We need a battery multirotor farm drone that spreads fertiliser and seed, for contractors and mid-size growers whose fields are too wet or steep for a tractor. It should carry 20 kg of granules, some as light as 0.7 kg per litre, and cover a strip at least 8 m wide from 3 m up. The same machine must also spray: the pump, hoses and nozzles stay on, and our separate liquid tank goes in where the granules were. I want 6 minutes in the air with a full load.

It runs on the pack our dealers already charge: 14 cells, 53.2 V, 22 Ah, 7.9 kg, 233 x 88 mm and 291 mm tall below its handle. Its contacts face down under an overhanging head, 75 mm behind the pack's middle and 180 mm above its foot. Two people load the drone by hand, so keep it under 40 kg with the pack and no granules. It travels in a small pickup bed, 1.8 x 1.25 m, with the spray gear on, and must be ready to fly without tools. It will live in fertiliser dust, spray and rain. Expect the odd 3 g landing with a full load, sometimes on two legs.

Plan on 3,000 a year. The works cost should stay under $2,800 without the pack, so watch the tooling as well as the piece prices. We assemble here and have our own mills, lathes, saws, laser and press brake. Regular suppliers do plastic and rubber moulding, casting, forging, extrusion, stamping, composites, gears, springs, printed parts, circuit boards and finishing.

# The design

## What it has to lift

The mass budget is 31.1 kg empty with the pack. Adding up every piece, wire and hose comes nearer 36.4 kg, an estimate until one is weighed. I size flight for the heavier figure: 56.4 kg laden, or 553 N.

Other cases:
- One rotor at full thrust: 211 N. On a 730 mm arm that is 211 x 0.73 = 154 N m at the root.
- A 3 g landing on two legs: 553 x 3 / 2 = 830 N a leg.
- Granules at 0.7 kg per litre: 20 / 0.7 = 29 litres.

## Rotors, arms and the pickup bed

| Choice | Taken | Alternative, and why it loses |
|---|---|---|
| Rotors | Six: 6 x 211 / 553 = 2.3 times the weight | Four of the same drive give 1.5, too little for gusts. Eight add two arms and drives to the cost |
| Propeller | 34 inch, 864 mm | 36 inch (914 mm) overlaps in plan: tail and rear rotors stand 897 mm apart. 28 inch needs 1.2 times the power |
| Transport | All six arms fold | With nose and tail arms left straight it is 1.91 m long and misses the bed |
| Frame | Two moulded housings joined by rails | One 832 mm moulding needs a much larger tool |
| Spreading | Spinning disc | A plain drop slot covers little more than its own width |

The side arms fold alongside the body. The rear roots sit 66 mm higher than the front ones, so the rear arms lie over the front arms. The nose and tail arms fold down 75 degrees. Their thrust then presses the tube into its seat, and the lock mainly resists downward loads.

Folded, with the nozzles on and the rear ones swung up, the machine is about 1.59 x 1.08 m. The front propeller blades trail aft and set the length.

## Power against thrust

At 92 N a rotor and an assumed 65% rotor efficiency, hover takes 1.15 kW at each rotor. At about 2,900 rpm that is 3.8 N m, against a motor rated at 4.5. Full thrust needs 8.8 N m at 4,300 rpm, against a 9 N m peak, so there is little left for heat or altitude. All six together would draw 6 x 8.8 x 450 / 0.9 / 53.2 = 496 A through a socket rated 300 A, or 600 A for 10 s, so this is for bursts only.

Hover current is 6 x 1,150 / 0.9 / 53.2 = 144 A. Using 80% of the pack gives 22 x 0.8 / 144 x 60 = 7.3 minutes. The 28 inch propeller would give 6.0, with no reserve.

Drive is direct. Stator and magnet ring are bought. The shaft runs in two 6001 bearings in a cast base.

## Locking a folding arm by hand

Each root is a split thread: half on the fixed spigot, half on the arm's lug. A ribbed sleeve screws over both on M48 x 3, and nine turns free it. The pivot is an 8 mm shoulder screw in bronze bushes.

The arms are 40 x 37 mm carbon tubes. Where the tube leaves the lug, bending is 211 x 656 / 1,683 = 82 MPa. Aluminium would also stand that, but adds about 0.15 kg per long arm.

## Carrying arm moments through a plastic body

A 4 mm aluminium bridge over each pair of side spigots and a tie under them are 54 mm apart, centre to centre. Of the 154 / 0.054 = 2.9 kN of push and pull at each root, they carry the sideways part across, which leaves the nylon the smaller fore-and-aft part.

Two 60 x 30 x 1.5 mm box rails join the housings and leave an open bay for the hopper or tank, which rests on them. At each lap, four hollow dowels, a doubler plate and two M8 bolts share the moment.

## Hopper and spreader

The hopper holds about 40 litres when full to the brim. Its outlet is three ports round the spindle: pi x (62² - 30²) x 168 / 360 = 43 cm². A toothed gate closes them in 60 degrees. The 1 N m servo, geared 92 to 22, gives a peak of 3.8 N m at the gate after about 10% loss, and 1.3 without end; I estimate the need at 1 to 3, for the short time of a stroke.

The disc motor stands beside the outlet, clear of the granules. A 2.5 to 1 belt turns 0.45 N m at 2,750 rpm into 1.05 N m at 1,100 rpm, after losses. The 88 mm radius rim then moves at 10 m/s. A 19 to 1 reducer on the same spindle turns a stirrer.

## Legs

Legs and crossbars are 22 x 1.5 mm tube. When a left and a right leg share a hard landing, bending at the crossbar is 830 x 74.4 / 464 = 133 MPa and compression adds 8, under the roughly 170 MPa yield. But the legs lean as far fore and aft: without the skids' help both leans make 830 x 105 / 464 = 188 MPa there and more at the sockets, over yield. A 1 mm wall would reach 186 in bending alone. When both loaded legs are on one skid, the crossbars must pass much of the side load to the other pair, and I expect stresses near yield. A frame calculation must settle the tube size before release.

## Making 3,000 a year

| Pieces | Material | Process and what it asks |
|---|---|---|
| Housings, clips, sockets, tees, spreader casing, blades | PA6-GF30 | Injection moulded; drafted ribs, cross holes drilled in jigs |
| Covers | ASA | Moulded in colour, no paint |
| Lid; gate | PP; acetal | Injection moulded |
| Hopper | HDPE | Rotationally moulded; even wall, ends routed open |
| Spigots, lugs, motor mounts, caps, bases, bells | A380 | Die cast; only working faces machined |
| Bridges, ties, doublers, tray | 5052-H32 | Laser cut, bent where needed |
| Rails, legs, crossbars, skids | 6063-T6 | Sawn tube; skids bent |
| Shafts, spindle, blade bushes | Stainless 303 | Turned |
| Gaskets, foam, felt | NBR, foam, felt | Cut on steel-rule dies |

The cost aim decides the hopper: rotational moulding makes the hollow body in one piece with a cheap tool. It also favours stock tube for frame and legs. Stators, magnet rings, the disc motor, controllers, pump, reducer, servo and carbon tubes are bought.

## Wires and hoses

The pack drops onto a socket on the rear bridge. Two AWG6 pairs, 90 A each, feed one power board per housing; the front pair runs through a hollow rail. Each arm's AWG10 pair lies inside its tube, with slack for folding. Hoses are 10 mm from pump to manifold, 8 mm along the side arms and 6 mm to the eight nozzles.

## Assembly and service

Housings and rails go together first, then legs, boards, ties, arms with their motors, bridges and covers. The hopper drops in from above. The spreader twists onto its neck from below and locks with a knob; it comes off before the hopper is lifted out. Blades and pack go on last.

## Check against the brief

- **20 kg payload:** missed on strength, because of the front ears described below; thrust reaches 2.3 times laden weight in bursts, if the pack's voltage holds at 496 A, which is still to be worked out.
- **Light granules:** met, about 40 litres against 29.
- **6 minutes laden:** to be tested; 7.3 calculated.
- **8 m swath from 3 m:** to be tested. Level throw without drag is 10 x 0.78 = 7.8 m each way.
- **Spraying:** pump, coupling and nozzles are fitted; we need the tank's drawing to check its fit, then a test with the tank.
- **Dealers' pack:** its size and contact position fit, but the contact pattern and the ledge for the latch are assumed; the pack's drawing must confirm them.
- **Under 40 kg:** not shown; the 36.4 kg estimate leaves 3.6 kg, before the ear brackets, and is to be weighed.
- **Pickup bed:** met, 1.59 x 1.08 m in 1.8 x 1.25 m.
- **Ready without tools:** met; sleeves and latch work by hand.
- **3 g landing:** to be calculated, then tested. On a left and a right leg the tubes rely on the skids' help, and they come near yield when it all lands on one skid; sockets, tees and skids are unproven.
- **Dust, spray and rain:** to be tested. Roofs are sealed, boards varnished and floors drained, but arm mouths are open and need boots, and the spreader has no sealing rating.
- **3,000 a year:** the processes suit about 12 a working day, but cycle times and assembly hours are still to be worked out.
- **$2,800:** not costed, which must be done before tools are ordered. Stock tube, the rotomoulded hopper and shared parts serve it.

The front ears are not fit for release. At full thrust their nylon bears an estimated 60 to 70 MPa. Moist nylon of this grade breaks near 110 MPa, sooner under repeated load, and a torn ear brings the machine down. Aluminium brackets must carry the fore-and-aft part, 2.9 x sin 22.5° = 1.1 kN at each level, from the front bridge and tie to the rails. Their section and bolts, a way past the leg inserts and the leads that enter the rails, and their weight and cost have still to be worked out; the model doesn't have them. The rear ears take more, 2.9 x sin 26° = 1.3 kN, and their stress must be worked out too.

Still open:
- At full thrust the nylon at the rail laps bears about 34 MPa. Laps and ears both need fatigue tests.
- A folded nose or tail lamp clears flat ground by only about 12 mm; the fold catches must stop the arms higher.
- There is no stop button: the transmitter cuts the motors. The pack's switch cuts all power but is out of safe reach while the rotors turn, so the flight controller must land and stop them by itself when the radio link is lost. That setting isn't in the model yet; it must be loaded and checked on every machine before its first flight.

design.py (build123d, millimetres) builds the pieces and their assembly, and ends with product, the parts list, where each made piece names the folder of its shop programs. Its other words: bodies: what moves as one, the first standing still; joins: how the copies of a body hold; joints: a tree, each at 0 in the pose drawn; stops: copies that meet at the end of a range; couples: gears, screws, belts and cables; order: each copy with the way it comes from, and how far; show: about six seconds of the product at work; limbs: a latch, tab or flap that bends as part of its piece; carries: the load of its use; yearly: how many are made in a year; spec: the ratings, loads, sizes and flows of such a product; drives: what moves each axis; tools: tool points with their payload; balances: it walks, flies, swims or balances; unit: two parts of one bought reducer or screw; harnesses: wires and cables with their ends, holds and runs, cut to length. Part 1 of 5:

FILE: design.py
"""Six-rotor farm drone with folding arms, drop-in granule hopper, disc spreader and twin spray nozzles. The nose points to -y."""
import functools
import math
from collections import namedtuple

from build123d import *


# ---- General
WALL = 3  # frame mouldings
SKIN = 2.5  # covers, pods and spreader
DRAFT = 1
RIB_DRAFT = 0.6
RIB_TIP, WEB_TIP = 1.8, 2.6
CLEAR = {3: 3.4, 4: 4.5, 5: 5.5, 6: 6.6}  # ISO 273 clearance holes
CLOSE = {5: 5.3}  # ISO 273, fine series
RIVET_HOLE, CLINCH_HOLE = 4.1, 5.4
SLIP = 0.25  # a drawn tube in a moulded socket
SIDES = (1, -1)
UP, DOWN, OUT, BACK = (0, 0, 1), (0, 0, -1), (1, 0, 0), (-1, 0, 0)

# ---- Rotor layout
LONG_ARM, SHORT_ARM = 730, 490  # pivot to rotor
DIHEDRAL = 1.5
END_Y, END_Z = 888, 571
FRONT_X, FRONT_Y, FRONT_Z, FRONT_SWEEP = 857, -527, 548, 22.5
REAR_X, REAR_Y, REAR_Z, REAR_SWEEP = 843, 580, 614, 26
END_FOLD = 75
Arm = namedtuple("Arm", "name x y z heading length roll spin blade_angle yoke_angle")
ARMS = [
    Arm("nose", 0, -END_Y, END_Z, -90, SHORT_ARM, -90, -1, 52, None),
    Arm("front right", FRONT_X, FRONT_Y, FRONT_Z, -FRONT_SWEEP, LONG_ARM, 0, 1, -4, 20),
    Arm("rear right", REAR_X, REAR_Y, REAR_Z, REAR_SWEEP, LONG_ARM, 180, -1, -42, -80),
    Arm("tail", 0, END_Y, END_Z, 90, SHORT_ARM, -90, 1, 24, None),
    Arm("rear left", -REAR_X, REAR_Y, REAR_Z, 180 - REAR_SWEEP, LONG_ARM, 0, -1, -44, -14),
    Arm("front left", -FRONT_X, FRONT_Y, FRONT_Z, 180 + FRONT_SWEEP, LONG_ARM, 180, 1, 24, 20),
]
SIDE_ARMS, REAR_ARMS, END_ARMS = (1, 2, 4, 5), (2, 4), (0, 3)

# ---- Folding joint: x along the arm, y the side it folds to, z along the pivot
TUBE_D, TUBE_WALL, TUBE_START, TUBE_SHORT = 40, 1.5, 6, 30
PIVOT = (0, 30)
PIVOT_D, PIVOT_L, PIVOT_THREAD, PIVOT_HOLE = 8, 60, (6, 11), 8.2  # ISO 7379 shoulder screw
BUSH_D, BUSH_L, BUSH_FLANGE = 10, 8, (15, 1)
TAIL_SCREWS, TAIL_PAD = [(-35, -14), (-36, 10)], (-30.2, 16.5)
SPIGOT_HALF, SPIGOT_TAIL, SPIGOT_BOX, SPIGOT_CHEEK, SPIGOT_END = 25, -42, 12, 22, 74
CHEEK_R, CHEEK_HEEL, TROUGH_PLAY = 12, 21, 0.1
LOCK_D, LOCK_PITCH, LOCK_FROM = 48, 3, 46  # M48 x 3
LUG_HALF, LUG_GAP, LUG_R, LUG_FOOT, LUG_RIVET, GLUE_LINE = 19.3, 21, 9.5, 8, 15, 0.05
SLEEVE_START, SLEEVE_L, SLEEVE_D, SLEEVE_NOSE_D = 24, 62, 55, 46
SLEEVE_RIBS, SLEEVE_RIB, SLEEVE_RIB_L, SLEEVE_TURNS = 24, 3, 44, 17
STOCK = 0.5  # machining stock on castings

# ---- Body
BODY_X, FLOOR_Z, RIM_Z, REAR_RIM_Z = 171, 505, 600, 646
BAY_FRONT, BAY_REAR, BODY_TIP = -112, 142, 416
TRAY_T = 2
BATTERY_BAY = (117.5, 237)
LEAN = math.tan(math.radians(DRAFT))
REAR_SIDE = BODY_X + (REAR_RIM_Z - RIM_Z) * LEAN
Hull = namedtuple("Hull", "half rake floor rim side_arm end_arm way")
FRONT_HULL = Hull([(0, -BODY_TIP), (111, -383), (BODY_X, -225), (BODY_X, BAY_FRONT)], {0: 42, 1: 20}, FLOOR_Z, RIM_Z, 1, 0, -1)
REAR_HULL = Hull([BATTERY_BAY, (BATTERY_BAY[0], BAY_REAR), (REAR_SIDE, BAY_REAR), (REAR_SIDE, 325), (78, 398), (0, BODY_TIP)], {3: 12, 4: 37}, FLOOR_Z + TRAY_T, REAR_RIM_Z, 2, 3, 1)
HULL_R = 5
EAR = [(-62, -61), (21, -33), (21, 38), (8, 49), (-30, 58), (-62, 26)]
EAR_DEPTH = 43
CAP = [(-44, -55), (21, -33), (21, 38), (8, 49), (-30, 58), (-44, 44)]
WEB_SCREW = (-27.5, -41)  # under the cover, where the nose's web and wall meet the bridge
BRIDGE_T, BRIDGE_KNEE, EAR_SCREWS = 4, -52, ([(-10, -35), (-29, 48.5), WEB_SCREW], [(-10, -35)])
FRONT_CROSSING, REAR_CROSSING, DRIVER_HOLE = [(121, -227)], [(128, 251), (42, 251), (30, 257)], 7
SWEEPS = [[(-48, -31), (60, -31), (60, 75), *side] for side in ([(-18, 75), (-18, 40), (-48, 26)], [(-18, 75), (-26, 49), (-48, 49)])]  # room for the folding arm
TIE_ROOM = [(-56, -30.5), (-20, -30.5), (-20, 28), (-56, 28)]
TIE_END = [(-65, 4), (-44, 18), (-27, 18), (-27, -23), (-65, -32)]
FRONT_TIE_CROSSING, REAR_TIE_CROSSING = [(96, -226), (120, -215)], [(122, 251), (100, 261)]
TOWER, HEAD_ROOM, TOWER_ROOF, NUT_TOWER_D = 14.4, 9.6, 4, 21
PIVOT_ROOF = PIVOT_L - BRIDGE_T - 2 * SPIGOT_HALF
ACCESS_D, ACCESS_PLUG, ACCESS_SLANT = 7.5, 13, (0, 12)  # for the driver, in line with the end spigots' screws
EAR_TOWERS, EAR_GUSSET, TOWER_CORE, INSERT_DEPTH = ((11.6, 14), (14, 14)), ((177, -193.5), (181, -187.5)), 8.5, 13
EAR_PAD_T, EAR_PAD_Y, EAR_PAD_Z = 1.5, (-197, -160), 590  # thickens the wall that takes the front bridge's push to the rail
CHANNEL_WALL, CHANNEL_BACK, CHANNEL_ROOF, CHIN_Y, CHIN_Z, CABLE_NOTCH = 4, 354, 597, 407.5, 528, (26, 556)
FLUTE_R, PAD_T, BUTTRESS_Z = 4.5, 6, 564
CATCH_Z, CATCH_WALL, CATCH_H, CATCH_FOOT, CATCH_BOLTS, CATCH_BARB = 507, 4, 10, (46, 26), (21, 18), 2  # stop and detent of a folded end arm
FRONT_SCREWS = [(62, -392, -73), (128.5, -318, -20), (105, -117, 90)]  # x, y, and the way the wall faces
REAR_SCREWS = [(122.5, 220, 180), (128, 352.5, 52), (54, 398, 77)]
SOCKET_SCREW = (46, 242, -90)
# The long webs take each end arm's moment to the bridge; a brace to the outer wall keeps each from buckling.
FRONT_RIBS = [((0, -200), (150, -200), 521), ((26, -353), (143, -280), 590, WEB_TIP), ((82, -318), (124, -348), 590), ((45, -110), (45, -126), 585)]
REAR_RIBS = [((26, 354), (160, 291), 636), ((96, 321), (125, 350), 636), ((80, 235), (80, 249), 620)]
# The roof is sealed and the boards are coated; the arm mouths have no boots, and the floors drain
GASKET_T, GASKET_GAP, GASKET_W = 2, 1.6, 5
COVER_LAP, SKIRT_Z, SKIRT_END, WELL_R = 3.2, 579, -166, 4.2
COVER_HOLE, COVER_SCREW_L = 4.2, 10  # room round M3 for the unlike shrinkage of cover and housing; the screw's collar spans it
COVER_BASE = RIM_Z + GASKET_GAP + SKIN
BROW, BROW_CORNER, CROWN, CROWN_CORNER = (0, -411, 657), (110, -379, 650), (0, -205, 711), (90, -200, 701)
COVER_TAIL = (90, -112, 697)
REAR_COVER_H, REAR_COVER_BEVEL = 15, 11
SOCKET_WELL = (53, 290)  # its floor presses the gasket on the socket's flange, and drains into the bay
RAIL_W, RAIL_H, RAIL_WALL, RAIL_DROP, RAIL_LAP = 30, 60, 1.5, 1, 51
CLIP_Y, CLIP_DROP, CLIP_BOLTS = (-139, 169), 21.5, (28, 28)
DOUBLER, NUT_PLATE, DOUBLER_T = (44, -62, 21.5), (41, -20.5, 20.5), 3  # width, foot and top from the clip's middle; they pinch wall and rail between them
LOW_BOLTS, BACKING_BAR = [(s * 10, -50.5) for s in SIDES], (36, 16, 12)  # M8 under the rail: the doubler spreads the moment over the wall's height
DOWEL_D, DOWEL_L, DOWEL_HOLE = 8, 34, 8.1  # hollow dowels carry the moment; they end 0.5 inside the doubler, so that the bolts clamp
CLIP_FOOT, CLIP_W, CLIP_JAW, JAW_R, JAW_WRAP, LINER_T = (44, 42, 4), 16, (52, 33), 22, 108, 2
GUIDE_Y, GUIDE_DROP, GUIDE_FOOT, GUIDE_PAD, GUIDE_RIVETS = (-48, 78), 20, (58, 36), (30, 36, 20.5), 46
DIVIDER_Z, DIVIDER_H, DIVIDER_T, DIVIDER_BOLTS, DIVIDER_SLOT = 624, 44, 3, (258, 24), (40, 9)
GUIDE_X, HOPPER_GUIDES, BATTERY_GUIDES, LEAD_H = 64, (-89.3, 119.3), (145.7, 234.3), 12  # ribs and posts, 0.5 clear of the hopper and 0.3 of the pack
POST_W, POST_RIM, POST_RIVET = 26, 2.4, (8, 133)
TRAY_X, TRAY_Y, TRAY_LIP, TRAY_BACK, TRAY_SLOT = 166, (125, BATTERY_GUIDES[1] - TRAY_T), 14, 112, (44, 12)

# ---- Landing gear
LEG_D, LEG_WALL, LEG_LEAN = 22, 1.5, 19
LEG_SPLAY = math.degrees(math.atan(math.sin(math.radians(LEG_LEAN))))
LEG_TILT = math.degrees(math.acos(math.cos(math.radians(LEG_LEAN)) * math.cos(math.radians(LEG_SPLAY))))
TRACK, SKID_Z, CROSSBAR_Z, GEAR_Y, LEG_PITCH = 622, 15, 231, 20, 324
LEG_X = TRACK / 2 - (FLOOR_Z - SKID_Z) * math.tan(math.radians(LEG_LEAN))
LEG_SPAN = (FLOOR_Z - SKID_Z) / math.cos(math.radians(LEG_TILT))
SKID_HALF, SKID_KNEE, SKID_RISE, SKID_BEND_R = 418, 274, 84, 66
FOOT_L = 54
TEE_L, TEE_BRANCH, TEE_SEAT, TEE_BOLT, TEE_FLANGE, FITTING_D, FITTING_PAD = 56, 46, 15.5, 19, 4, 28, 15.5
TEE_PEG = (32, 5)  # along the branch and across: it keys the tube's end
TEE_BOSS = (8.6, 12)  # for a 4.2 thread-forming screw
SOCKET_SEAT, SOCKET_L, SOCKET_FLANGE, SOCKET_T, SOCKET_BOLT_R, SOCKET_BOLTS = 12, 62, 42, 4, 20.5, (34, 52)

# ---- Motor pod: origin on the tube's axis under the rotor, x outward
POD_X, POD_HALF, POD_GAP, DECK_Z, POD_R = (-88, 45), 29, 0.5, 49, 4
SADDLES, SADDLE_T, MOUTH_SADDLE = (-61, -34), 5, 4
POD_PEG, POD_NIP = 4.5, 0.2  # a peg in each half keys the tube; the bosses close up after this much pinch
POD_BOLTS = [(x, s * 26) for x in (-77, -45, 27) for s in SIDES]
POD_BOSS_D, FINS, FIN_T, FIN_OUT = 10, (-68, -63.3, -58.7, -54, -35, -30, -25, -20), 2.4, 31.5
LAMP_WALL, LAMP_WALL_DROP = 5, 21
CAP_FLANGE, CAP_TUB, CAP_DEPTH = 5, (-36, 39, 22), 32
ESC = (-12, 34, 17, 24)  # x from and to, half width, top
MOTOR_D, MOTOR_BOLT, PHASE_X, PHASE_HOLE = 104, 17, 28, 14
BEARING, JOURNAL, BEARING_SEAT = (12, 28, 8), 11.995, 27.99  # 6001 C3, pressed in M7 and slid on h5
SHAFT_FOOT = DECK_Z + 0.6  # short of the stack, so that the retainer clamps both inner rings on their spacer
UPPER_BEARING_Z, NECK_D, NECK_TOP, STATOR_Z, SHOULDER_BORE = 70, 36, 80, 62, 24
STATOR_D, STATOR_H, RING_BORE, RING_Z = 96, 16, 97, (56.5, 84)
BASE_FOOT_R, BASE_RIM, BELL_UNDER, LEAD_IN = 31, (53, 55.5), 82, 0.5
BELL_TOP, HUB_Z, PILOT_D, PILOT_H, PRESS = 87, 89, 15, 3, 0.03
PROP_CIRCLE = 31  # four M3, the drive's standard propeller face
HUB_T, HUB_R, HUB_END_R, BLADE_PIVOT, ROOT_R, ROOT_T, PLATE_T, WASHER_T = 8, 21, 13, 33, 18, 6.5, 3, 1
BLADE_Z = HUB_Z + HUB_T + WASHER_T + ROOT_T / 2
PLATE_Z = BLADE_Z + ROOT_T / 2 + WASHER_T
# 34 x 11 inch propeller: from the pivot, chord ahead and behind, thickness, pitch angle, rise
BLADE = [(8, 12, 12, 5.6, 0, 0), (22, 15, 15, 5.8, 3, 0), (46, 23, 28, 6, 13, 0), (76, 30, 42.5, 6, 20, 0.5), (130, 27, 39, 5.6, 15.5, 2),
         (200, 24, 32, 4.8, 11, 5), (280, 20, 25, 3.8, 8.3, 10), (350, 17, 19, 2.8, 6.8, 15), (399, 14, 14, 2, 6, 19)]
BLADE_BUSH = (6.2, 14, 8.4)  # 0.1 short of root and washers: the bolt nips them, then tightens on the bush
BLADE_EDGE = 1
BLADE_FOLD, BLADE_SWING = 84, 108  # as far as the hub screws
LENS_D, LENS_H, LENS_SCREW, LENS_TAB, LAMP_BOARD_D, BOARD_T = 39, 21, 23, (22, 33, 12), 34, 1.6
LAMP_LEAD_Z, LAMP_HOLE, LAMP_FLAT = 7, 12, 16

# ---- Nozzles: origin on the tube's axis
NOZZLE_STATION, HOSE_STATION = LONG_ARM - 186, 354
STRAP_W, STRAP_EAR = 26, 4
SWIVEL, RIVET_HEAD = 134, 8.4  # a rivet's head runs in a slot of the strap
STEM_D, STEM_T, STEM_TOP, STEM_FOOT, STEM_SOCKET, STEM_BOLT = 18, 3, -24, -166, -50, -39
YOKE_HALF, YOKE_SWEEP, YOKE_TOP, YOKE_Z, YOKE_DROP, YOKE_W, YOKE_H, YOKE_SCREW_Z = 182, 30, -136, -180, 31, 17, 15, -150
YOKE_BLEND = 12
STEM_HOLES = {STEM_BOLT: (0, 114), YOKE_SCREW_Z: (10, 110)}  # two cross holes at each end give the yoke four settings
NOZZLE_THREAD, NOZZLE_L, VALVE_DROP = 10, 44, 31
TEE_OFF, TEE_Z, TEE_REACH, TEE_EYE = -22.5, -138, 20, 14
HOSE_D, HOSE_DROP, BAND_W = 8, 29, 8
BAND_TURN = 32  # the rear bands lead the hose past the clip that takes the folded arm

# ---- Hopper: for each way (a, b) that a face looks, its a x + b y at each height
HOPPER_Y, HOPPER_WALL, HOPPER_R = 15, 3, 10
HOPPER_SEAT = RIM_Z - RAIL_DROP + (WALL + RAIL_W) * LEAN
HOPPER_BODY = {(1, 0.02): [(600, 169), (645, 191), (697, 205), (855, 188), (905, 141)], (0, 1): [(600, 110), (650, 122), (855, 120), (905, 91)],
               (1, 2): [(600, 309), (850, 408), (905, 304)]}
HOPPER_COLUMN = {(1, 0.02): [(254, 71), (289, 116), (630, 117)], (0, 1): [(254, 71), (272, 102), (630, 104)], (1, 1): [(254, 106), (289, 186), (630, 188)]}
HOPPER_FOOT, HOPPER_SHOULDER, HOPPER_TOP = 254, 902, 941
MOUTH = (286, 180, 25)
OUTLET_D, OUTLET_Z, WAIST_D, BEAD_TOP = 125.2, 228, 114, 245.5  # a bead with four flats, which let the bayonet's pins pass
NECK_PIN, NECK_PAD, NECK_ANGLES, NECK_TWIST, KNOB_Z, KNOB_L = (4, 12), 68.6, (0, 90, 180, 270), 45, 237, 16  # the knob bears on a flat and locks the twist
LID_LUG, LID_LUG_Z, FRONT_LUGS = (2.4, 26, 5), 921, (62, 913)
HOPPER_PLUGS = [(-34, 420), (34, 420), (0, 343), (-21, 305), (21, 305)]
LID_TOP, LID_H, LID_PLAY, LID_TAB, LID_GRIP, SEAL_T = 947, 20, 0.6, (44, 36), (72, 12), 5

# ---- Spreader: on the hopper's axis
CASING_R, THROAT_R, CASING_TOP, SHOULDER_Z, ROOF_Z = 77, 63, 253.7, 226, 243
BULGE = [(-108, -25), (-30, -25), (31, 30), (31, 125), (-48, 125), (-108, 63)]
CASING_SCREWS = [(-40, -70.5), (57, -57.5), (70, 41), (-10, 129), (-112, 20)]
CARRIER_Z, CARRIER_T, GATE_T, GATE_PLAY = 186, 2, 4, 0.25
CASING_Z = CARRIER_Z + CARRIER_T
GATE_FLOOR = CASING_Z + GATE_T + 2 * GATE_PLAY
PORT_R, PORT_ANGLE, PORTS, GATE_TRAVEL = (30, 62), 56, (30, 150, 270), 60  # 43 cm2
MODULE, GATE_TEETH, PINION_TEETH, BACKLASH = 1.5, 92, 22, 0.25
WIPER_R, WIPER_T, WIPER_GROOVE = (63.1, 65.5), 1.5, 1  # a felt ring in each face keeps dust from the teeth and the motor room
SERVO_AT = (-MODULE * (GATE_TEETH + PINION_TEETH) / 2, 0)
SERVO, SERVO_EARS_Z, SERVO_SPLINE = (20, 40.4, 36.7), 206, (5.9, 193)  # standard servo case
PINION_T = SERVO_SPLINE[1] - CASING_Z - GATE_PLAY
SERVO_SCREWS = [(SERVO_AT[0] + x, y) for x in (-5, 5) for y in (-14.65, 34.85)]
BELT_PITCH, BELT_W, BELT_Z, SMALL_PULLEY, LARGE_PULLEY, DISC_MOTOR_Y = 3, 9, 179, 12, 30, 97.1  # HTD 258-3M
BELT_LAND, BELT_BACK, PULLEY_HUB, PULLEY_SCREW, TAKE_UP = 0.38, 0.85, -13, -9.5, 2
DISC_MOTOR, DISC_MOTOR_BOLTS = (48, 50), 25
SPINDLE_D, SPINDLE_Z, SPINDLE_SHOULDER = 8, (118, 236), 144
SPINDLE_BEARING, SPINDLE_BEARING_Z, SEAL, SEAL_Z, HUB_D = (8, 19, 6), (CASING_Z, 204), (22, 7), 212, 27  # 698
SPINDLE_SEAT, ECLIP_T = SPINDLE_D + 0.008, 0.7  # m5 in the bearings
SPINDLE_SLIP = SPINDLE_D - 0.02  # f6 below the lower clip: the pulley's H7 bore slides on by hand
ECLIP_Z = (CASING_Z - ECLIP_T, SPINDLE_BEARING_Z[1] + SPINDLE_BEARING[2])
PIN_D, PIN_Z = 3, (154.5, 266)
REDUCER_D, REDUCER_Z, REDUCER_FLANGE, REDUCER_RATIO, REDUCER_BOLTS = 32, (222, 256), (50, 3), 19, 42  # turns the stirrer at 58 rpm
STIRRER_Z, STIRRER_SEAT, STIRRER_R, STIRRER_TINE, DRIVE_FLAT = 257, 272, 48, 36, (10, 1)
GUARD_TOP, GUARD_RIM, GUARD_DECK, GUARD_HEM = 163, 140.5, (236, 228, 50), (336, 250, 60)
GUARD_SHIFT = 21
DISC_R, DISC_SEAT, DISC_LOW, DISC_RIM, VANES, VANE_TOP = 88, 143, 126, 130, 6, 138.5  # it throws level, under the guard's hem
SPREADER_BOARD, SPREADER_BOARD_AT, SPREADER_BOARD_HOLES = (58, 34), (-62, 72, 194), [(-25, 0), (25, 0)]
CASING_GROMMET = (-108, 50, 226)

# ---- Electrics and fittings
BATTERY, BATTERY_Y = (233, 88, 291), 190  # 14 cells, 22 Ah
BATTERY_SOCKET, BATTERY_SOCKET_Y, PLUG, PLUG_FLOAT = (64, 34, 40), 265, (50, 20, 16), 0.8  # the guides meet the pack before its floating contacts run out of play
FLANGE, FLANGE_BOLTS, FLANGE_BOLTS_Y = [(38.5, 241), (38.5, 250), (50, 250), (50, 290)], (84, 24), 270  # bolted to the rear bridge
LATCH_Z, LATCH_W, LATCH_T, LATCH_BOLTS, LATCH_FOOT, LATCH_TOP = 673, 40, 3, 24, 7, 112
LEDGE_Z, HOOK, HOOK_RAMP, LATCH_SWING = 748, 5, 14, 5
POWER_BOARD, POWER_HOLES, POWER_Y, POWER_LIFT = (140, 70), (130, 60), (-262, 294), 12
POWER_INLET, POWER_OUTLETS = (0, -3), [(48, -8), (0, -17), (-48, -8)]
INLET_PITCH, INLET_HOLE, TERMINAL_H, STUD_L, RING_T = 20, 5.5, 10, 10, 1.5  # M5 studs for the feeds' ring lugs
PACK_VOLTS, FEED_AMPS, ARM_AMPS, PHASE_AMPS, DISC_AMPS = 53.2, 90, 44, 47, 2.8  # without end: a board in a laden climb, and one rotor at its rated torque
CONTROLLER, CONTROLLER_AT, PAD_H = (76, 48, 18), (0, -162), 3
RECEIVER, RECEIVER_AT = (34, 44, 14), (78, -166)
GNSS, GNSS_AT, GNSS_Z = (56, 14), (-72, -160), 610
AERIAL_AT, AERIAL_KNUCKLE, AERIAL_L, AERIAL_TILT = (114, -186), 50, 146, (0, -19)
CAMERA_AT, CAMERA = (0, -325), (50, 34, 34)
METER_AT, METER_Z, MANIFOLD_AT, PORT_Z = (-58, -218), 442, (66, -218), 484
COUPLING_AT, TIE_MOUNT = (-62, 255), (19, 4.5)
UNIT_SCREWS = 24  # pitch of the two tapped holes in the units under the floor
PAYLOAD_AT, GROMMET_HOLE, DRAINS = (-98, -140), 12, [(105, -270), (100, 298)]
GROMMETS = FRONT_GROMMET, METER_GROMMET, REAR_GROMMET = (-87, -242), (24, -210), (-105, 275)
RADAR, RADAR_X, PUMP, PUMP_X, PUMP_DROP = (62, 28, 56), -164, (62, 110, 66), -160, 9
SPARE_CLAMPS, BAR_STRAP_W = (145, 178), 10


# ---- Features
Bore = namedtuple("Bore", "at along d depth kind", defaults=["drill"])  # kind: drill, ream or tap


def spot(at, along=UP):
    return Location(Plane(at, z_dir=along))


def point(place, *xyz):
    return tuple(round(v, 3) for v in (place * Pos(*xyz)).position)


def way(place, *xyz):
    return tuple(round(v, 6) for v in (place * Pos(*xyz)).position - place.position)


def polar(r, angle):
    return r * math.cos(math.radians(angle)), r * math.sin(math.radians(angle))


def slope(height, angle=DRAFT):
    return abs(height) * math.tan(math.radians(angle))


def both(half):
    return [*half, *[(-x, y) for x, y in reversed(half) if x]]


def inset(points, by):
    """An anticlockwise outline with each edge moved inward, all alike or each by its own amount."""
    by = by if isinstance(by, list) else [by] * len(points)
    lines = []
    for (x0, y0), (x1, y1), d in zip(points, points[1:] + points[:1], by):
        n = Vector(y0 - y1, x1 - x0).normalized()
        lines.append((n.X, n.Y, n.X * x0 + n.Y * y0 + d))
    return [((c * e - f * b) / (a * e - d * b), (a * f - d * c) / (a * e - d * b)) for (a, b, c), (d, e, f) in zip(lines[-1:] + lines, lines)]


def outline(points, r=0):
    with BuildSketch() as sketch:
        Polygon(*points, align=None)
        if r:
            fillet(sketch.vertices(), r)
    return sketch.face()


def oblong(w, h, r=0, at=(0, 0)):
    return outline([(at[0] + x * w / 2, at[1] + y * h / 2) for x, y in ((-1, -1), (1, -1), (1, 1), (-1, 1))], r)


def span(x0, x1, y0, y1, r=0):
    return oblong(abs(x1 - x0), abs(y1 - y0), r, ((x0 + x1) / 2, (y0 + y1) / 2))


def disc(d, at=(0, 0)):
    return Pos(*at) * Face(Wire.make_circle(d / 2))


def tongue(x, y, angle, r, reach=60):
    """A slot that starts round (x, y) and runs off at an angle."""
    with BuildSketch() as sketch:
        with Locations(Pos(x, y) * Rot(Z=angle) * Pos(reach / 2, 0)):
            SlotCenterToCenter(reach, 2 * r)
    return sketch.face()


def pad(sketch, z0, z1, draft=0, on=Plane.XY, mode=Mode.ADD):
    """Extrudes a sketch from z0 to z1 of a plane; with draft it narrows toward z1."""
    face = Pos(Z=z0) * sketch
    face = face if face.normal_at().Z * (z1 - z0) > 0 else -face
    return extrude(on * face, amount=abs(z1 - z0), taper=draft, mode=mode)


def pocket(sketch, z0, z1, draft=0, on=Plane.XY):
    return pad(sketch, z0, z1, draft, on, Mode.SUBTRACT)


def turned(profile, at=Location(), mode=Mode.ADD):
    """Revolves (radius, height) points about the z axis of a place."""
    return revolve(at * (Plane.XZ * outline(profile)), Axis(at.position, Plane(at).z_dir), mode=mode)


def boss(at, z0, z1, d, draft=RIB_DRAFT, on=Location(), mode=Mode.ADD):
    """A drafted post that rises from z0 and is d across at z1."""
    return turned([(0, z0), (d / 2 + slope(z1 - z0, draft), z0), (d / 2, z1), (0, z1)], on * Pos(*at[:2]), mode)


def rod(at, along, d, length):
    return Solid.make_cylinder(d / 2, length, Plane(at, z_dir=along))


def rib(a, b, z0, z1, tip=RIB_TIP):
    a, b = Vector(*a[:2]), Vector(*b[:2])
    side = Vector(UP).cross(b - a).normalized() * tip / 2
    top = [(p.X, p.Y) for p in (a - side, b - side, b + side, a + side)]
    add(raked((inset(top, -slope(z1 - z0, RIB_DRAFT)), z0), (top, z1)))


def drill(bores):
    add([rod(b.at, b.along, b.d, b.depth) for b in bores], mode=Mode.SUBTRACT)


def raked(*levels):
    """A flat-faced solid through (outline, height) levels whose edges are parallel."""
    rings = [[(x, y, z) for x, y in points] for points, z in levels]
    sides = [[a[k - 1], a[k], b[k], b[k - 1]] for a, b in zip(rings, rings[1:]) for k in range(len(a))]
    return Solid(Shell([Face(Wire.make_polygon(corners)) for corners in (rings[0], rings[-1], *sides)])).fix()


def faceted(block, planes, depth=0):
    for plane in planes:
        block = block.split(plane.offset(-depth), Keep.BOTTOM)
    return block


def gear(teeth):
    """Involute outline, 20 degrees, a tooth on +x."""
    r = MODULE * teeth / 2
    base, root, tip = r * math.cos(math.radians(20)), r - 1.25 * MODULE, r + MODULE
    involute = lambda q: math.degrees(math.tan(a := math.acos(min(base / q, 1))) - a)
    half = lambda q: math.degrees((math.pi * MODULE - BACKLASH) / 4 / r) + involute(r) - involute(q)
    start, edges = max(base, root), []
    for k in range(teeth):
        mid, pitch = 360 * k / teeth, 360 / teeth
        for s in SIDES:
            edges.append(Edge.make_three_point_arc(*[polar(q, mid + s * half(q)) for q in (start, r, tip)]))
            if start > root:
                edges.append(Edge.make_line(*[polar(q, mid + s * half(q)) for q in (root, start)]))
        edges.append(Edge.make_line(*[polar(tip, mid + s * half(tip)) for s in SIDES]))
        edges.append(Edge.make_line(polar(root, mid + half(root)), polar(root, mid + pitch - half(root))))
    return Face(Wire.combine(edges)[0])


# ---- Places
def level_root(arm):
    return Pos(arm.x, arm.y, arm.z) * Rot(Z=arm.heading) * Pos(X=-arm.length)


FLIP = Rot(X=180)
ROOTS = [level_root(arm) * Rot(Y=-DIHEDRAL) for arm in ARMS]
HINGES = [root * Rot(X=arm.roll) for root, arm in zip(ROOTS, ARMS)]
PODS = [root * Pos(X=arm.length) for root, arm in zip(ROOTS, ARMS)]
ROTORS = [pod * Rot(Z=arm.blade_angle - arm.heading) for pod, arm in zip(PODS, ARMS)]
BLADES = [[rotor * Rot(Z=a) * Pos(BLADE_PIVOT, 0, BLADE_Z) for a in (0, 180)] for rotor in ROTORS]
LAMPS = [pod * Location(Plane.YZ.offset(POD_X[1])) for pod in PODS]
STEMS = [ROOTS[k] * Pos(X=NOZZLE_STATION) for k in SIDE_ARMS]
YOKES = [stem * Rot(Z=ARMS[k].yoke_angle) for stem, k in zip(STEMS, SIDE_ARMS)]
STEM_TURNS = [next(-top for top in STEM_HOLES[STEM_BOLT] if (ARMS[k].yoke_angle + 90 + top) % 180 in STEM_HOLES[YOKE_SCREW_Z]) for k in SIDE_ARMS]
OUTBOARD = [-round(math.cos(math.radians(ARMS[k].roll))) for k in SIDE_ARMS]
SWIVEL_RIVETS = [stem * Rot(X=s * SWIVEL / 2) * Pos(Z=TUBE_D / 2) for stem, s in zip(STEMS, OUTBOARD)]
BANDS = [ROOTS[k] * Pos(X=HOSE_STATION) * Rot(X=s * BAND_TURN * (k in REAR_ARMS)) for k, s in zip(SIDE_ARMS, OUTBOARD)]
NOZZLES = [yoke * Pos(Y=YOKE_SWEEP) * Rot(Z=a) * Pos(YOKE_HALF, 0, YOKE_Z - YOKE_DROP) for yoke in YOKES for a in (0, 180)]
HOPPER = Pos(Y=HOPPER_Y)
CORNERS = [(sx, sy) for sx in SIDES for sy in (-1, 1)]
LEG_TOPS = [Pos(sx * LEG_X, GEAR_Y + sy * LEG_PITCH / 2, FLOOR_Z) * Rot(Z=math.degrees(math.atan2(sy, sx))) for sx, sy in CORNERS]
LEG_AXIS = Rot(Y=180 - LEG_TILT)
LEGS = [top * LEG_AXIS for top in LEG_TOPS]
LEG_SCREWS = [top * Pos(*polar(SOCKET_BOLT_R, a)) for top in LEG_TOPS for a in (90, 180, 270)]
CROSSBAR_STATION = LEG_SPAN * (FLOOR_Z - CROSSBAR_Z) / (FLOOR_Z - SKID_Z)
CROSSBAR_X = point(LEGS[0], 0, 0, CROSSBAR_STATION)[0]
CROSSBAR_Y = [point(leg, 0, 0, CROSSBAR_STATION)[1] for leg in LEGS[:2]]


def flank(side, y=HOPPER_Y, drop=0):
    """On the outside of the body's side wall, x outward."""
    return Pos(side * BODY_X, y, RIM_Z) * Rot(Z=90 - 90 * side) * Rot(Y=DRAFT) * Pos(Z=-drop)


def tee_place(at, branch, through):
    branch, through = Vector(branch), Vector(through)
    return Location(Plane(at, x_dir=branch, z_dir=branch.cross(through * math.copysign(1, through.dot(branch)))))


TEE_THROUGH = Vector(*polar(1, 90 - LEG_SPLAY))
SKID_TEES = [tee_place(point(leg, 0, 0, LEG_SPAN), way(leg, *DOWN), (0, 1, 0)) for leg in LEGS]
BAR_TEES = [tee_place(point(leg, 0, 0, CROSSBAR_STATION), (-sx, 0, 0), way(leg, *UP)) for leg, (sx, sy) in zip(LEGS, CORNERS)]
SKIDS = [Pos(s * TRACK / 2, GEAR_Y, SKID_Z) * Rot(Y=-s * LEG_LEAN) for s in SIDES]
LAPS = [flank(s, y, CLIP_DROP) * Location(Plane.YZ) for s in SIDES for y in CLIP_Y]
LAP_HOLES = [(x * CLIP_BOLTS[0] / 2, y * CLIP_BOLTS[1] / 2) for x, y in CORNERS]
CLIPS = [flank(s, y, CLIP_DROP) * Pos(X=DOUBLER_T) * Rot(X=turn) for s in SIDES for y, turn in zip(CLIP_Y, (90, -90))]
GUIDES = [flank(s, y, GUIDE_DROP) * Location(Plane((-WALL - RAIL_W, 0, 0), x_dir=(0, -1, 0), z_dir=(-1, 0, 0))) for s in SIDES for y in GUIDE_Y]
DIVIDER = Pos(0, BAY_REAR + slope(REAR_RIM_Z - DIVIDER_Z), DIVIDER_Z) * Rot(X=90 + DRAFT)
DIVIDER_HOLES = [(x * DIVIDER_BOLTS[0] / 2, y * DIVIDER_BOLTS[1] / 2) for x in SIDES for y in SIDES]
BAY_POSTS = [Location(Plane.YZ.offset(s * GUIDE_X)) for s in SIDES]
POST_RIVETS = [Pos(s * GUIDE_X + t * POST_RIVET[0], POST_RIVET[1], FLOOR_Z) * FLIP for s in SIDES for t in SIDES]
CATCHES = [Rot(Z=ARMS[k].heading) * Pos(CHANNEL_BACK - 1, 0, CATCH_Z) for k in END_ARMS]
CATCH_SCREWS = [Rot(Y=RIB_DRAFT) * spot((0, s * CATCH_BOLTS[0] / 2, CATCH_BOLTS[1]), OUT) for s in SIDES]
SOCKET_FOOT = point(ROOTS[REAR_HULL.side_arm], BRIDGE_KNEE, 0, SPIGOT_HALF)[2] + BRIDGE_T
FLANGE_SCREWS = [(x * FLANGE_BOLTS[0] / 2, FLANGE_BOLTS_Y + y * FLANGE_BOLTS[1] / 2) for x, y in CORNERS]
LATCH = Location(Plane((0, BATTERY_SOCKET_Y + BATTERY_SOCKET[1] / 2, LATCH_Z), x_dir=OUT, z_dir=(0, -1, 0)))
POWER_BOARDS = [Pos(0, y, hull.floor + POWER_LIFT) * Rot(Z=90 + 90 * hull.way) for y, hull in zip(POWER_Y, (FRONT_HULL, REAR_HULL))]
POWER_SCREWS = [[board * Pos(x * POWER_HOLES[0] / 2, y * POWER_HOLES[1] / 2) for x, y in CORNERS] for board in POWER_BOARDS]
TERMINALS = [board * Pos(POWER_INLET[0] - s * INLET_PITCH / 2, POWER_INLET[1], BOARD_T) for board in POWER_BOARDS for s in SIDES]
UNIT_HOLES = [(x + s * UNIT_SCREWS / 2, y) for x, y in (CAMERA_AT, METER_AT, MANIFOLD_AT, COUPLING_AT) for s in SIDES]
GATE_BOARD = Pos(*SPREADER_BOARD_AT) * Rot(Z=46)


def paired(screws):
    return [(s * x, y, angle if s > 0 else 180 - angle) for x, y, angle in screws for s in SIDES]


# ---- Body
def hull_body(hull, wall=0):
    """The tub's outside, or with a wall the room in it."""
    rim, height = both(hull.half), hull.rim - hull.floor
    rakes = {frozenset((s * x, y) for x, y in hull.half[k:k + 2]): rake for k, rake in hull.rake.items() for s in SIDES}
    rake = [rakes.get(frozenset(edge), slope(height)) / height for edge in zip(rim, rim[1:] + rim[:1])]
    return raked(*[(inset(rim, [r * (hull.rim - z) + wall * math.hypot(1, r) for r in rake]), z) for z in (hull.floor + wall, hull.rim)])


def ear_plan(hull, points):
    arm = ARMS[hull.side_arm]
    return [point(level_root(arm) * Rot(X=arm.roll), x, y, 0)[:2] for x, y in points]


def ear_body(hull, wall=0):
    arm = ARMS[hull.side_arm]
    plan = outline(ear_plan(hull, inset(EAR, wall - slope(hull.rim - arm.z - SPIGOT_HALF))), HULL_R + 2 - wall)
    return pad(plan, hull.rim, arm.z - EAR_DEPTH + wall, DRAFT, mode=Mode.PRIVATE)


def mirrored(solids):
    return [*solids, *[s.mirror(Plane.YZ) for s in solids]]


def chin(hull, wall=0):
    half = PIVOT_L / 2 + slope(hull.rim - END_Z + PIVOT[1] - PIVOT_D / 2, RIB_DRAFT) - wall
    return pad(span(-half, half, hull.way * CHANNEL_BACK, hull.way * (CHIN_Y - wall)), hull.rim, CHIN_Z, RIB_DRAFT, mode=Mode.PRIVATE)


def guide_rib(hull):
    """Stands on the bay's wall: ahead of the hopper, or behind the pack."""
    wall, face, foot = (BAY_FRONT, HOPPER_GUIDES[0], hull.floor + 3) if hull.way < 0 else (BATTERY_BAY[1], BATTERY_GUIDES[1], hull.rim - 60)
    plan = lambda half, edge: [(GUIDE_X + s * half, y) for s, y in zip((-1, 1, 1, -1), sorted([wall + hull.way * 2.5, edge] * 2))]
    return raked((plan(RIB_TIP / 2, face + hull.way * slope(hull.rim - LEAD_H - foot, RIB_DRAFT)), foot), (plan(RIB_TIP / 2 + slope(hull.rim - foot, RIB_DRAFT), face - hull.way * slope(LEAD_H, RIB_DRAFT)), hull.rim))


def guide_lead(hull):
    wall, face = (BAY_FRONT + WALL, HOPPER_GUIDES[0]) if hull.way < 0 else (BATTERY_BAY[1] - 0.3, BATTERY_GUIDES[1])
    return pad(outline([(wall, hull.rim), (2 * face - wall, hull.rim), (2 * face - wall, hull.rim - 2 * LEAD_H)]), GUIDE_X - WALL, GUIDE_X + WALL, on=Plane.YZ, mode=Mode.PRIVATE)


def hull_skin(hull):
    return hull_body(hull).fuse(chin(hull), *mirrored([ear_body(hull), guide_rib(hull)]))


def channel(hull, wall=0):
    """The slot in which an end arm folds down."""
    half = SPIGOT_HALF + wall + slope(CHANNEL_ROOF - hull.floor, RIB_DRAFT)
    return pad(span(-half, half, hull.way * (CHANNEL_BACK - wall - 1), hull.way * (BODY_TIP + 10)), hull.floor, CHANNEL_ROOF + min(wall, WALL), RIB_DRAFT, mode=Mode.PRIVATE)


def cable_notch(hull):
    return pad(oblong(CABLE_NOTCH[0], 16, 3, (0, hull.way * (CHANNEL_BACK - 2))), hull.rim, CABLE_NOTCH[1], DRAFT, mode=Mode.PRIVATE)


def ear_seats(hull):
    """Tops of the towers under the spigot's tail, under the bridge and under the pivot."""
    k = hull.side_arm
    hand = way(HINGES[k], *UP)[2] > 0 or -1
    seat = lambda x, y, z: ROOTS[k] * Pos(x, hand * y, z)
    return [seat(*at, -SPIGOT_HALF - BRIDGE_T) for at in TAIL_SCREWS], [seat(*at, SPIGOT_HALF) for at in EAR_SCREWS[hull.way > 0]], seat(*PIVOT, -SPIGOT_HALF), hand


def cover_screws(hull):
    return paired(FRONT_SCREWS if hull.way < 0 else [*REAR_SCREWS, SOCKET_SCREW])


def flute(x, y, angle, half, z0, z1):
    """A chamfered groove up the wall to a cover screw, so wide at the top."""
    flat = half * math.tan(math.pi / 8)
    plan = [point(Pos(x, y) * Rot(Z=angle), *at, 0)[:2] for at in ((60, -half), (60, half), (-flat, half), (-half, flat), (-half, -flat), (-flat, -half))]
    return raked((inset(plan, -slope(z1 - z0, RIB_DRAFT)), z0), (plan, z1))


def hull_corings(hull):
    """What is hollowed from below: the end arm's slot, the screw flutes and the towers."""
    tails, ears, pivot, _ = ear_seats(hull)
    low = hull.floor - 1
    towers = [boss(point(s, 0, 0, 0), low, s.position.Z - INSERT_DEPTH + 1.5, TOWER_CORE, mode=Mode.PRIVATE) for s in ears]
    towers += [faceted(boss(point(s, 0, 0, -TOWER_ROOF), low, s.position.Z, HEAD_ROOM, mode=Mode.PRIVATE).solid(), [Plane(s)], TOWER_ROOF) for s in tails]
    if hull.way > 0:
        x, y, _ = point(tails[1], 0, 0, 0)
        plan = [(x + u, y + v) for u, v in ((-1, -5.8), (6.5, -5.8), (7.3, -5), (7.3, 5), (6.5, 5.8), (-1, 5.8))]
        towers.append(raked((plan, low), (inset(plan, slope(BUTTRESS_Z - low, RIB_DRAFT)), BUTTRESS_Z - WALL)))
    nut_room = boss((0, 0), -25, -PIVOT_ROOF, NUT_TOWER_D - 6, 2.5, pivot, Mode.PRIVATE)
    flutes = [flute(*s, FLUTE_R, low, hull.rim - PAD_T) for s in cover_screws(hull)]
    mast = [boss(GNSS_AT, low, GNSS_Z - WALL, 18, mode=Mode.PRIVATE)] * (hull.way < 0)
    inserts = [rod((*point(s, 0, 0, 0)[:2], low), UP, 5, 10.5) for s in LEG_SCREWS if s.position.Y * hull.way > 0]
    return [channel(hull), *flutes, *mast, *inserts, *mirrored([*towers, nut_room])]


def floor_holes(hull):
    holes = [*[(at, CLEAR[3]) for at in UNIT_HOLES], *[((s * AERIAL_AT[0], AERIAL_AT[1]), 6.4) for s in SIDES], (CAMERA_AT, 10), (PAYLOAD_AT, 16.2),
             *[(at, GROMMET_HOLE) for at in GROMMETS], *[(at, 4) for at in both(DRAINS)]]
    return [(at, d) for at, d in holes if at[1] * hull.way > 0]


def access_holes(hull):
    """Where the lines of the end spigot's screws pass the middle of the wall."""
    lines = [Axis(point(HINGES[hull.end_arm], *at, 0), OUT) for at in TAIL_SCREWS]
    hits = [max((hit for hit, _ in hull_body(hull, WALL / 2).find_intersection_points(line)), key=lambda hit: hit.X) for line in lines]
    out, aft = polar(1, ACCESS_SLANT[hull.way > 0])
    return [spot((s * x, y, z), (s * out, aft, 0)) for s in SIDES for x, y, z in hits]


def housing_bores(hull):
    tails, ears, pivot, _ = ear_seats(hull)
    right = [Bore(point(s, 0, 0, 0), way(s, *DOWN), d, depth) for seats, d, depth in ((tails, CLEAR[5], 7), (ears, 6, INSERT_DEPTH), ([pivot], PIVOT_HOLE, 10)) for s in seats]
    left = [b._replace(at=(-b.at[0], *b.at[1:]), along=(-b.along[0], *b.along[1:])) for b in right]
    across = [Bore((PIVOT_L / 2 + 1, *point(HINGES[hull.end_arm], x, y, 0)[1:]), BACK, d, PIVOT_L + 5) for (x, y), d in zip([PIVOT, *TAIL_SCREWS], (PIVOT_HOLE, CLEAR[5], CLEAR[5]))]
    across += [Bore(point(p, 0, 0, 8), way(p, *DOWN), ACCESS_D, 36) for p in access_holes(hull)]
    across += [Bore(point(CATCHES[hull.way > 0] * p, 0, 0, 0.1), way(CATCHES[hull.way > 0] * p, *DOWN), CLEAR[4], CHANNEL_WALL + 2) for p in CATCH_SCREWS]
    rails = [Bore(point(lap, *at, 0), way(lap, *DOWN), DOWEL_HOLE, WALL + 3) for lap in LAPS if lap.position.Y * hull.way > 0 for at in LAP_HOLES + LOW_BOLTS]
    divider = [Bore(point(DIVIDER, x, y, 0), way(DIVIDER, *DOWN), CLEAR[4], WALL + 2) for x, y in DIVIDER_HOLES] * (hull.way > 0)
    return right + left + across + rails + divider

def housing_moulding(hull):
    front, floor, private = hull.way < 0, hull.floor + 1, Mode.PRIVATE
    skin, (tails, ears, pivot, hand), root = hull_skin(hull), ear_seats(hull), Plane(ROOTS[hull.side_arm])
    a, b, p, *posts = [point(s, 0, 0, 0) for s in (*tails, pivot, *ears)]
    end = BAY_FRONT if front else BAY_REAR
    rail_seat = end + hull.way * (RAIL_LAP - 3)
    legs = [point(s, 0, 0, 0) for s in LEG_SCREWS if s.position.Y * hull.way > 0]
    board = [point(s, 0, 0, 0) for s in POWER_SCREWS[not front]]
    with BuildPart() as inner:
        for (x, y, z), size in [(a, (TOWER, TOWER)), (b, (TOWER, TOWER)), *[(at, EAR_TOWERS[not front]) for at in posts]]:
            pad(oblong(*[side + 2 * slope(z - floor, RIB_DRAFT) for side in size], 2.4, (x, y)), floor, z + 1, RIB_DRAFT)
        ear_floor = ARMS[hull.side_arm].z - EAR_DEPTH + 1
        if front:
            rib(*EAR_GUSSET, floor, posts[1][2] + 1, WALL)
            wall = BODY_X - WALL - slope(RIM_Z - floor)
            pad(span(wall - EAR_PAD_T, wall + WALL, *EAR_PAD_Y), floor, EAR_PAD_Z, DRAFT)
        else:
            rib(b, (BODY_X, b[1]), floor, BUTTRESS_Z, TOWER)
        boss(p, ear_floor, p[2] + 1, NUT_TOWER_D)
        for start, stop in ((a, b), (b, p), (a, ear_plan(hull, [(21, -14)])[0]), (p, ear_plan(hull, [(0, -14)])[0])):
            rib(start, stop, floor, p[2] + 2, 2.3)
        rib((BODY_X - WALL - RAIL_W, rail_seat), (BODY_X, rail_seat), floor, RIM_Z - RAIL_H + 1)
        for start, stop, *sizes in FRONT_RIBS if front else REAR_RIBS:
            rib(start, stop, floor, *sizes)
        mirror(about=Plane.YZ)
        add(channel(hull, CHANNEL_WALL))
        add([flute(*s, FLUTE_R + SKIN, floor, hull.rim) for s in cover_screws(hull)])
        add([boss(at, floor, hull.floor + 12, 10, mode=private) for at in legs] + [boss(at, floor, at[2], 7, mode=private) for at in board])
        add(skin, mode=Mode.INTERSECT)
    room = lambda plan, z: pad(outline([(x, hand * y) for x, y in plan]), 80, z, 3, root, private)
    ear_rooms = [room(SWEEPS[not front], -SPIGOT_HALF), room(inset(CAP, -5), SPIGOT_HALF), room(TIE_ROOM, -SPIGOT_HALF - BRIDGE_T)]
    rail_room = pad(outline([(-WALL, 60), (-WALL - RAIL_W - 4.5, 60), (-WALL - RAIL_W - 0.3, -RAIL_DROP - RAIL_H), (-WALL, -RAIL_DROP - RAIL_H)]),
                    hull.way * 5, -hull.way * (RAIL_LAP + 1), on=Plane(flank(1, end) * Location(Plane.XZ)), mode=private)
    with BuildPart() as housing:
        add(skin)
        add([hull_body(hull, WALL), chin(hull, WALL), *mirrored([ear_body(hull, WALL)])], mode=Mode.SUBTRACT)
        add(inner.part)
        if front:
            boss(GNSS_AT, floor, GNSS_Z, 18 + 2 * SKIN)
        add([*mirrored([*ear_rooms, rail_room, guide_lead(hull)]), cable_notch(hull)], mode=Mode.SUBTRACT)
        add(hull_corings(hull), mode=Mode.SUBTRACT)
        add(mirrored([boss(at, at[2] + 1, at[2] - INSERT_DEPTH + 0.2, 5.6, mode=private) for at in posts]), mode=Mode.SUBTRACT)
        drill([Bore(at, DOWN, 2.4, 9) for at in board] + [Bore((x, y, hull.rim), DOWN, 4, PAD_T) for x, y, _ in cover_screws(hull)])
        drill([Bore((*at, hull.floor), UP, d, WALL) for at, d in floor_holes(hull)])
    return housing.part


def make_front_housing():
    with BuildPart() as housing:
        add(housing_moulding(FRONT_HULL))
        drill(housing_bores(FRONT_HULL))
    return housing.part


def make_rear_housing():
    with BuildPart() as housing:
        add(housing_moulding(REAR_HULL))
        drill(housing_bores(REAR_HULL))
    return housing.part


def cover_facets():
    nose, corner, shoulder, tail = [(x, y, COVER_BASE) for x, y in inset(both(FRONT_HULL.half), 0.6 - COVER_LAP)[:4]]
    planes = []
    for corners in ((nose, corner, BROW), (corner, shoulder, BROW_CORNER), (BROW, BROW_CORNER, CROWN), (BROW_CORNER, shoulder, CROWN_CORNER), (shoulder, tail, CROWN_CORNER), (CROWN, CROWN_CORNER, COVER_TAIL)):
        a, b, c = map(Vector, corners)
        n = (b - a).cross(c - a)
        planes += [Plane((s * a.X, a.Y, a.Z), z_dir=(s * n.X, n.Y, n.Z)) for s in SIDES]
    return planes + [Plane(tail, z_dir=(0, 1, 0.04)), Plane.XY.offset(CROWN[2] - 1.5)]


def front_canopy(wall=0):
    block = Solid.make_box(500, 500, 200, Plane((-250, -500, COVER_BASE - 1.5 * wall)))
    return faceted(block, cover_facets(), wall)


def cover_skirt(wall=0):
    rim = both(FRONT_HULL.half)
    return raked(*[(inset(rim, wall - COVER_LAP - slope(COVER_BASE - z)), z) for z in (SKIRT_Z, COVER_BASE - wall)])


def make_front_cover():
    rim, seat = both(FRONT_HULL.half), RIM_Z + GASKET_GAP
    wells = lambda grow: [pad(tongue(*s, WELL_R + grow + slope(120)), COVER_BASE + 120, COVER_BASE - 2 * grow, DRAFT, mode=Mode.PRIVATE) for s in paired(FRONT_SCREWS)]
    with BuildPart() as cover:
        add(cover_skirt() - cover_skirt(SKIN))
        pocket(span(-200, 200, SKIRT_END, 0), SKIRT_Z, seat, 10)
        pocket(oblong(2 * SPIGOT_HALF + 14, 60, at=(0, -BODY_TIP)), SKIRT_Z, seat, 5)
        add(front_canopy().cut(*wells(0)))
        add(front_canopy(SKIN).cut(*wells(SKIN)) & pad(outline(inset(rim, 2)), seat, seat + 150, DRAFT, mode=Mode.PRIVATE), mode=Mode.SUBTRACT)
        drill([Bore((x, y, seat), UP, COVER_HOLE, SKIN) for x, y, _ in paired(FRONT_SCREWS)])
    return cover.part


def socket_window(play):
    return oblong(BATTERY_SOCKET[0] + 2 * play, BATTERY_SOCKET[1] + 2 * play, 4 + play, (0, BATTERY_SOCKET_Y))


def make_rear_cover():
    plan, seat = both(REAR_HULL.half), REAR_RIM_Z + GASKET_GAP
    top = seat + REAR_COVER_H
    plans = lambda grow: [*[tongue(*s, WELL_R + grow + slope(20), 20) for s in paired(REAR_SCREWS)], span(-SOCKET_WELL[0] - grow, SOCKET_WELL[0] + grow, BATTERY_Y, SOCKET_WELL[1] + grow, 4 + grow)]
    wells = lambda grow: [pad(well, top + 2, seat + SKIN - 2 * grow, DRAFT, mode=Mode.PRIVATE) for well in plans(grow)]
    room = raked((inset(plan, SKIN), seat), (inset(plan, SKIN + 0.1), seat + 3), (inset(plan, REAR_COVER_BEVEL + 1), top - SKIN))
    with BuildPart() as cover:
        add(raked((plan, seat), (inset(plan, 0.1), seat + 4), (inset(plan, REAR_COVER_BEVEL), top)))
        add([*wells(0), room.cut(*wells(SKIN))], mode=Mode.SUBTRACT)
        pocket(socket_window(0.5), seat + SKIN, seat, DRAFT)
        drill([Bore((x, y, seat), UP, COVER_HOLE, SKIN) for x, y, _ in cover_screws(REAR_HULL)])
    return cover.part


def gasket_sketch(hull):
    rim = both(hull.half)
    with BuildSketch() as sketch:
        add(outline(rim))
        add(outline(inset(rim, GASKET_W)), mode=Mode.SUBTRACT)
        add([tongue(*s, 7) for s in cover_screws(hull)])
        if hull.way > 0:
            add(span(-SOCKET_WELL[0] - 1, SOCKET_WELL[0] + 1, BATTERY_Y, SOCKET_WELL[1], 4))
            add(socket_window(0), mode=Mode.SUBTRACT)
        add(outline(rim), mode=Mode.INTERSECT)
        with Locations(*[s[:2] for s in cover_screws(hull)]):
            Circle(CLEAR[3] / 2, mode=Mode.SUBTRACT)
    return sketch.face()


def make_front_gasket():
    with BuildPart() as gasket:
        pad(gasket_sketch(FRONT_HULL), 0, GASKET_T)
    return gasket.part


def make_rear_gasket():
    with BuildPart() as gasket:
        pad(gasket_sketch(REAR_HULL), 0, GASKET_T)
    return gasket.part


def ear_seal_height(hull):
    return hull.rim - ARMS[hull.side_arm].z - SPIGOT_HALF - BRIDGE_T + 1


def ear_seal(hull):
    """Carries the rim, and the gasket on it, across an ear."""
    rim = both(hull.half)
    with BuildPart() as seal:
        with BuildSketch():
            add(outline(rim))
            add(outline(inset(rim, GASKET_W - 0.5)), mode=Mode.SUBTRACT)
            add(outline(ear_plan(hull, inset(CAP, -2.2))), mode=Mode.INTERSECT)
        extrude(amount=ear_seal_height(hull) / 2, both=True)
    return seal.part


def make_front_ear_seal():
    return ear_seal(FRONT_HULL)


def make_rear_ear_seal():
    return ear_seal(REAR_HULL)


Plate = namedtuple("Plate", "hull level half screws holes")  # from arm to arm; level: its underside over the arms' axes


def bridge(hull):
    """Takes the thrust of both side arms, and of the end arm's two webs, across the top of the housing."""
    ear, rear = ear_plan(hull, CAP), hull.way > 0
    below = [point(s, 0, 0, 0)[:2] for s in POWER_SCREWS[1] if s.position.Y < POWER_Y[1]] if rear else [at for at in UNIT_HOLES if at[1] == METER_AT[1]]
    screws = [(PIVOT, PIVOT_HOLE), *[(at, CLOSE[5]) for at in (*TAIL_SCREWS, *EAR_SCREWS[rear])]]
    return Plate(hull, SPIGOT_HALF, ear + REAR_CROSSING if rear else FRONT_CROSSING + ear, screws, [(at, DRIVER_HOLE) for at in below] + [(at, CLINCH_HOLE) for at in FLANGE_SCREWS] * rear)


def tie(hull, half):
    """Takes the pull under both side arms."""
    return Plate(hull, -SPIGOT_HALF - BRIDGE_T, half, [(at, CLOSE[5]) for at in TAIL_SCREWS], [])


FRONT_BRIDGE, REAR_BRIDGE = bridge(FRONT_HULL), bridge(REAR_HULL)
FRONT_TIE = tie(FRONT_HULL, [FRONT_TIE_CROSSING[0], *ear_plan(FRONT_HULL, TIE_END[:0:-1]), FRONT_TIE_CROSSING[1]])
REAR_TIE = tie(REAR_HULL, [REAR_TIE_CROSSING[0], *ear_plan(REAR_HULL, TIE_END), REAR_TIE_CROSSING[1]])


def on_plate(plate, x, y=0, z=0):
    return ROOTS[plate.hull.side_arm] * Pos(x, -plate.hull.way * y, plate.level + z)


def plate_sketch(plate):
    with BuildSketch() as sketch:
        add(outline(both(plate.half), HULL_R + 1))
        for at, d in plate.screws:
            x, y, _ = point(on_plate(plate, *at, BRIDGE_T / 2), 0, 0, 0)
            add([disc(d, (s * x, y)) for s in SIDES], mode=Mode.SUBTRACT)
        for at, d in plate.holes:
            add(disc(d, at), mode=Mode.SUBTRACT)
    return sketch.face()


def plate_knee(plate):
    return Pos(on_plate(plate, BRIDGE_KNEE).position) * Rot(Z=ARMS[plate.hull.side_arm].heading)


def bent_plate(plate):
    """Both ends are bent up by the arms' dihedral."""
    knee = Plane(on_plate(plate, BRIDGE_KNEE))
    (x, y, z), (u, v, w) = knee.origin, -knee.z_dir
    under = [Plane((0, 0, z), z_dir=DOWN), *[Plane((s * x, y, z), z_dir=(s * u, v, w)) for s in SIDES]]
    blank = pad(plate_sketch(plate), z - BRIDGE_T, z + 3 * BRIDGE_T, mode=Mode.PRIVATE).solid()
    with BuildPart() as part:
        add(faceted(blank, under))
        add(faceted(Solid.make_box(600, 800, 50, Plane((-300, -400, z))), under, BRIDGE_T), mode=Mode.SUBTRACT)
    return part.part


def make_front_bridge():
    return bent_plate(FRONT_BRIDGE)


def make_rear_bridge():
    return bent_plate(REAR_BRIDGE)


def make_front_tie():
    return bent_plate(FRONT_TIE)


def make_rear_tie():
    return bent_plate(REAR_TIE)


RAIL_HALF = (BAY_REAR - BAY_FRONT) / 2 + RAIL_LAP
RAIL_BORES = [Bore((s * RAIL_W / 2, y - HOPPER_Y + dy, RAIL_H / 2 + RAIL_DROP - CLIP_DROP + dz), (-s, 0, 0), d, 5) for s, d in zip(SIDES, (DOWEL_HOLE, CLEAR[4])) for y in CLIP_Y for dy, dz in LAP_HOLES]
RAIL_BORES += [Bore((-RAIL_W / 2, y - HOPPER_Y + s * GUIDE_RIVETS / 2, RAIL_H / 2 + RAIL_DROP - GUIDE_DROP), (1, 0, 0), RIVET_HOLE, 4) for y in GUIDE_Y for s in SIDES]


def make_rail():
    with BuildPart() as rail:
        with BuildSketch(Plane.XZ):
            Rectangle(RAIL_W, RAIL_H)
            Rectangle(RAIL_W - 2 * RAIL_WALL, RAIL_H - 2 * RAIL_WALL, mode=Mode.SUBTRACT)
        extrude(amount=RAIL_HALF, both=True)
        drill(RAIL_BORES)
    return rail.part


DOUBLER_BORES = [Bore((*at, DOUBLER_T), DOWN, DOWEL_HOLE, DOUBLER_T + 3) for at in LAP_HOLES + LOW_BOLTS]


def lap_plate(width, foot, top, hole, places):
    with BuildPart() as plate:
        pad(span(-width / 2, width / 2, foot, top, 4), 0, DOUBLER_T)
        with Locations(*places):
            Hole(hole / 2)
    return plate.part


def make_doubler():
    return lap_plate(*DOUBLER, DOWEL_HOLE, LAP_HOLES + LOW_BOLTS)


def make_nut_plate():
    return lap_plate(*NUT_PLATE, CLINCH_HOLE, LAP_HOLES)


BACKING_BORES = [Bore((x, 0, BACKING_BAR[2] / 2), DOWN, 8, BACKING_BAR[2] + 2.5, "tap") for x, _ in LOW_BOLTS]


def make_backing_bar():
    with BuildPart() as bar:
        Box(*BACKING_BAR)
        drill(BACKING_BORES)
    return bar.part


def jaw_sketch(inner, outer):
    with BuildSketch() as sketch:
        Circle(outer)
        Circle(inner, mode=Mode.SUBTRACT)
        Polygon((0, 0), polar(100, JAW_WRAP - 180), polar(100, 180 - JAW_WRAP), align=None, mode=Mode.SUBTRACT)
    return Pos(*CLIP_JAW) * sketch.face()


CLIP_BORES = [Bore((0, *at), OUT, CLEAR[4], CLIP_FOOT[2] + 1) for at in LAP_HOLES]


def make_arm_clip():
    length, height, foot = CLIP_FOOT
    strut = [(1, -16), (19, 0), (47, 8), (28, 38), (15, 21), (1, 20)]
    with BuildPart() as clip:
        with BuildSketch() as profile:
            add([jaw_sketch(JAW_R, JAW_R + 4), outline(strut)])
            add(disc(2 * JAW_R, CLIP_JAW), mode=Mode.SUBTRACT)
        extrude(amount=CLIP_W / 2, taper=RIB_DRAFT)
        pad(span(-2, foot + slope(CLIP_BOLTS[0] / 2 - 3.5, RIB_DRAFT), -height / 2, height / 2), 0, length / 2, RIB_DRAFT)
        pocket(outline([(foot + 0.5, -9), (17.5, 2.8), (42, 9), (30.5, 17), (25.5, 30), (16.5, 18), (foot + 0.5, 17)], 0.9), CLIP_W / 2, WALL / 2, DRAFT)
        split(bisect_by=Plane.YZ)
        mirror(about=Plane.XY)
        drill(CLIP_BORES)
    return clip.part


def make_clip_liner():
    with BuildPart() as liner:
        pad(jaw_sketch(JAW_R - LINER_T, JAW_R), -CLIP_W / 2, CLIP_W / 2)
    return liner.part
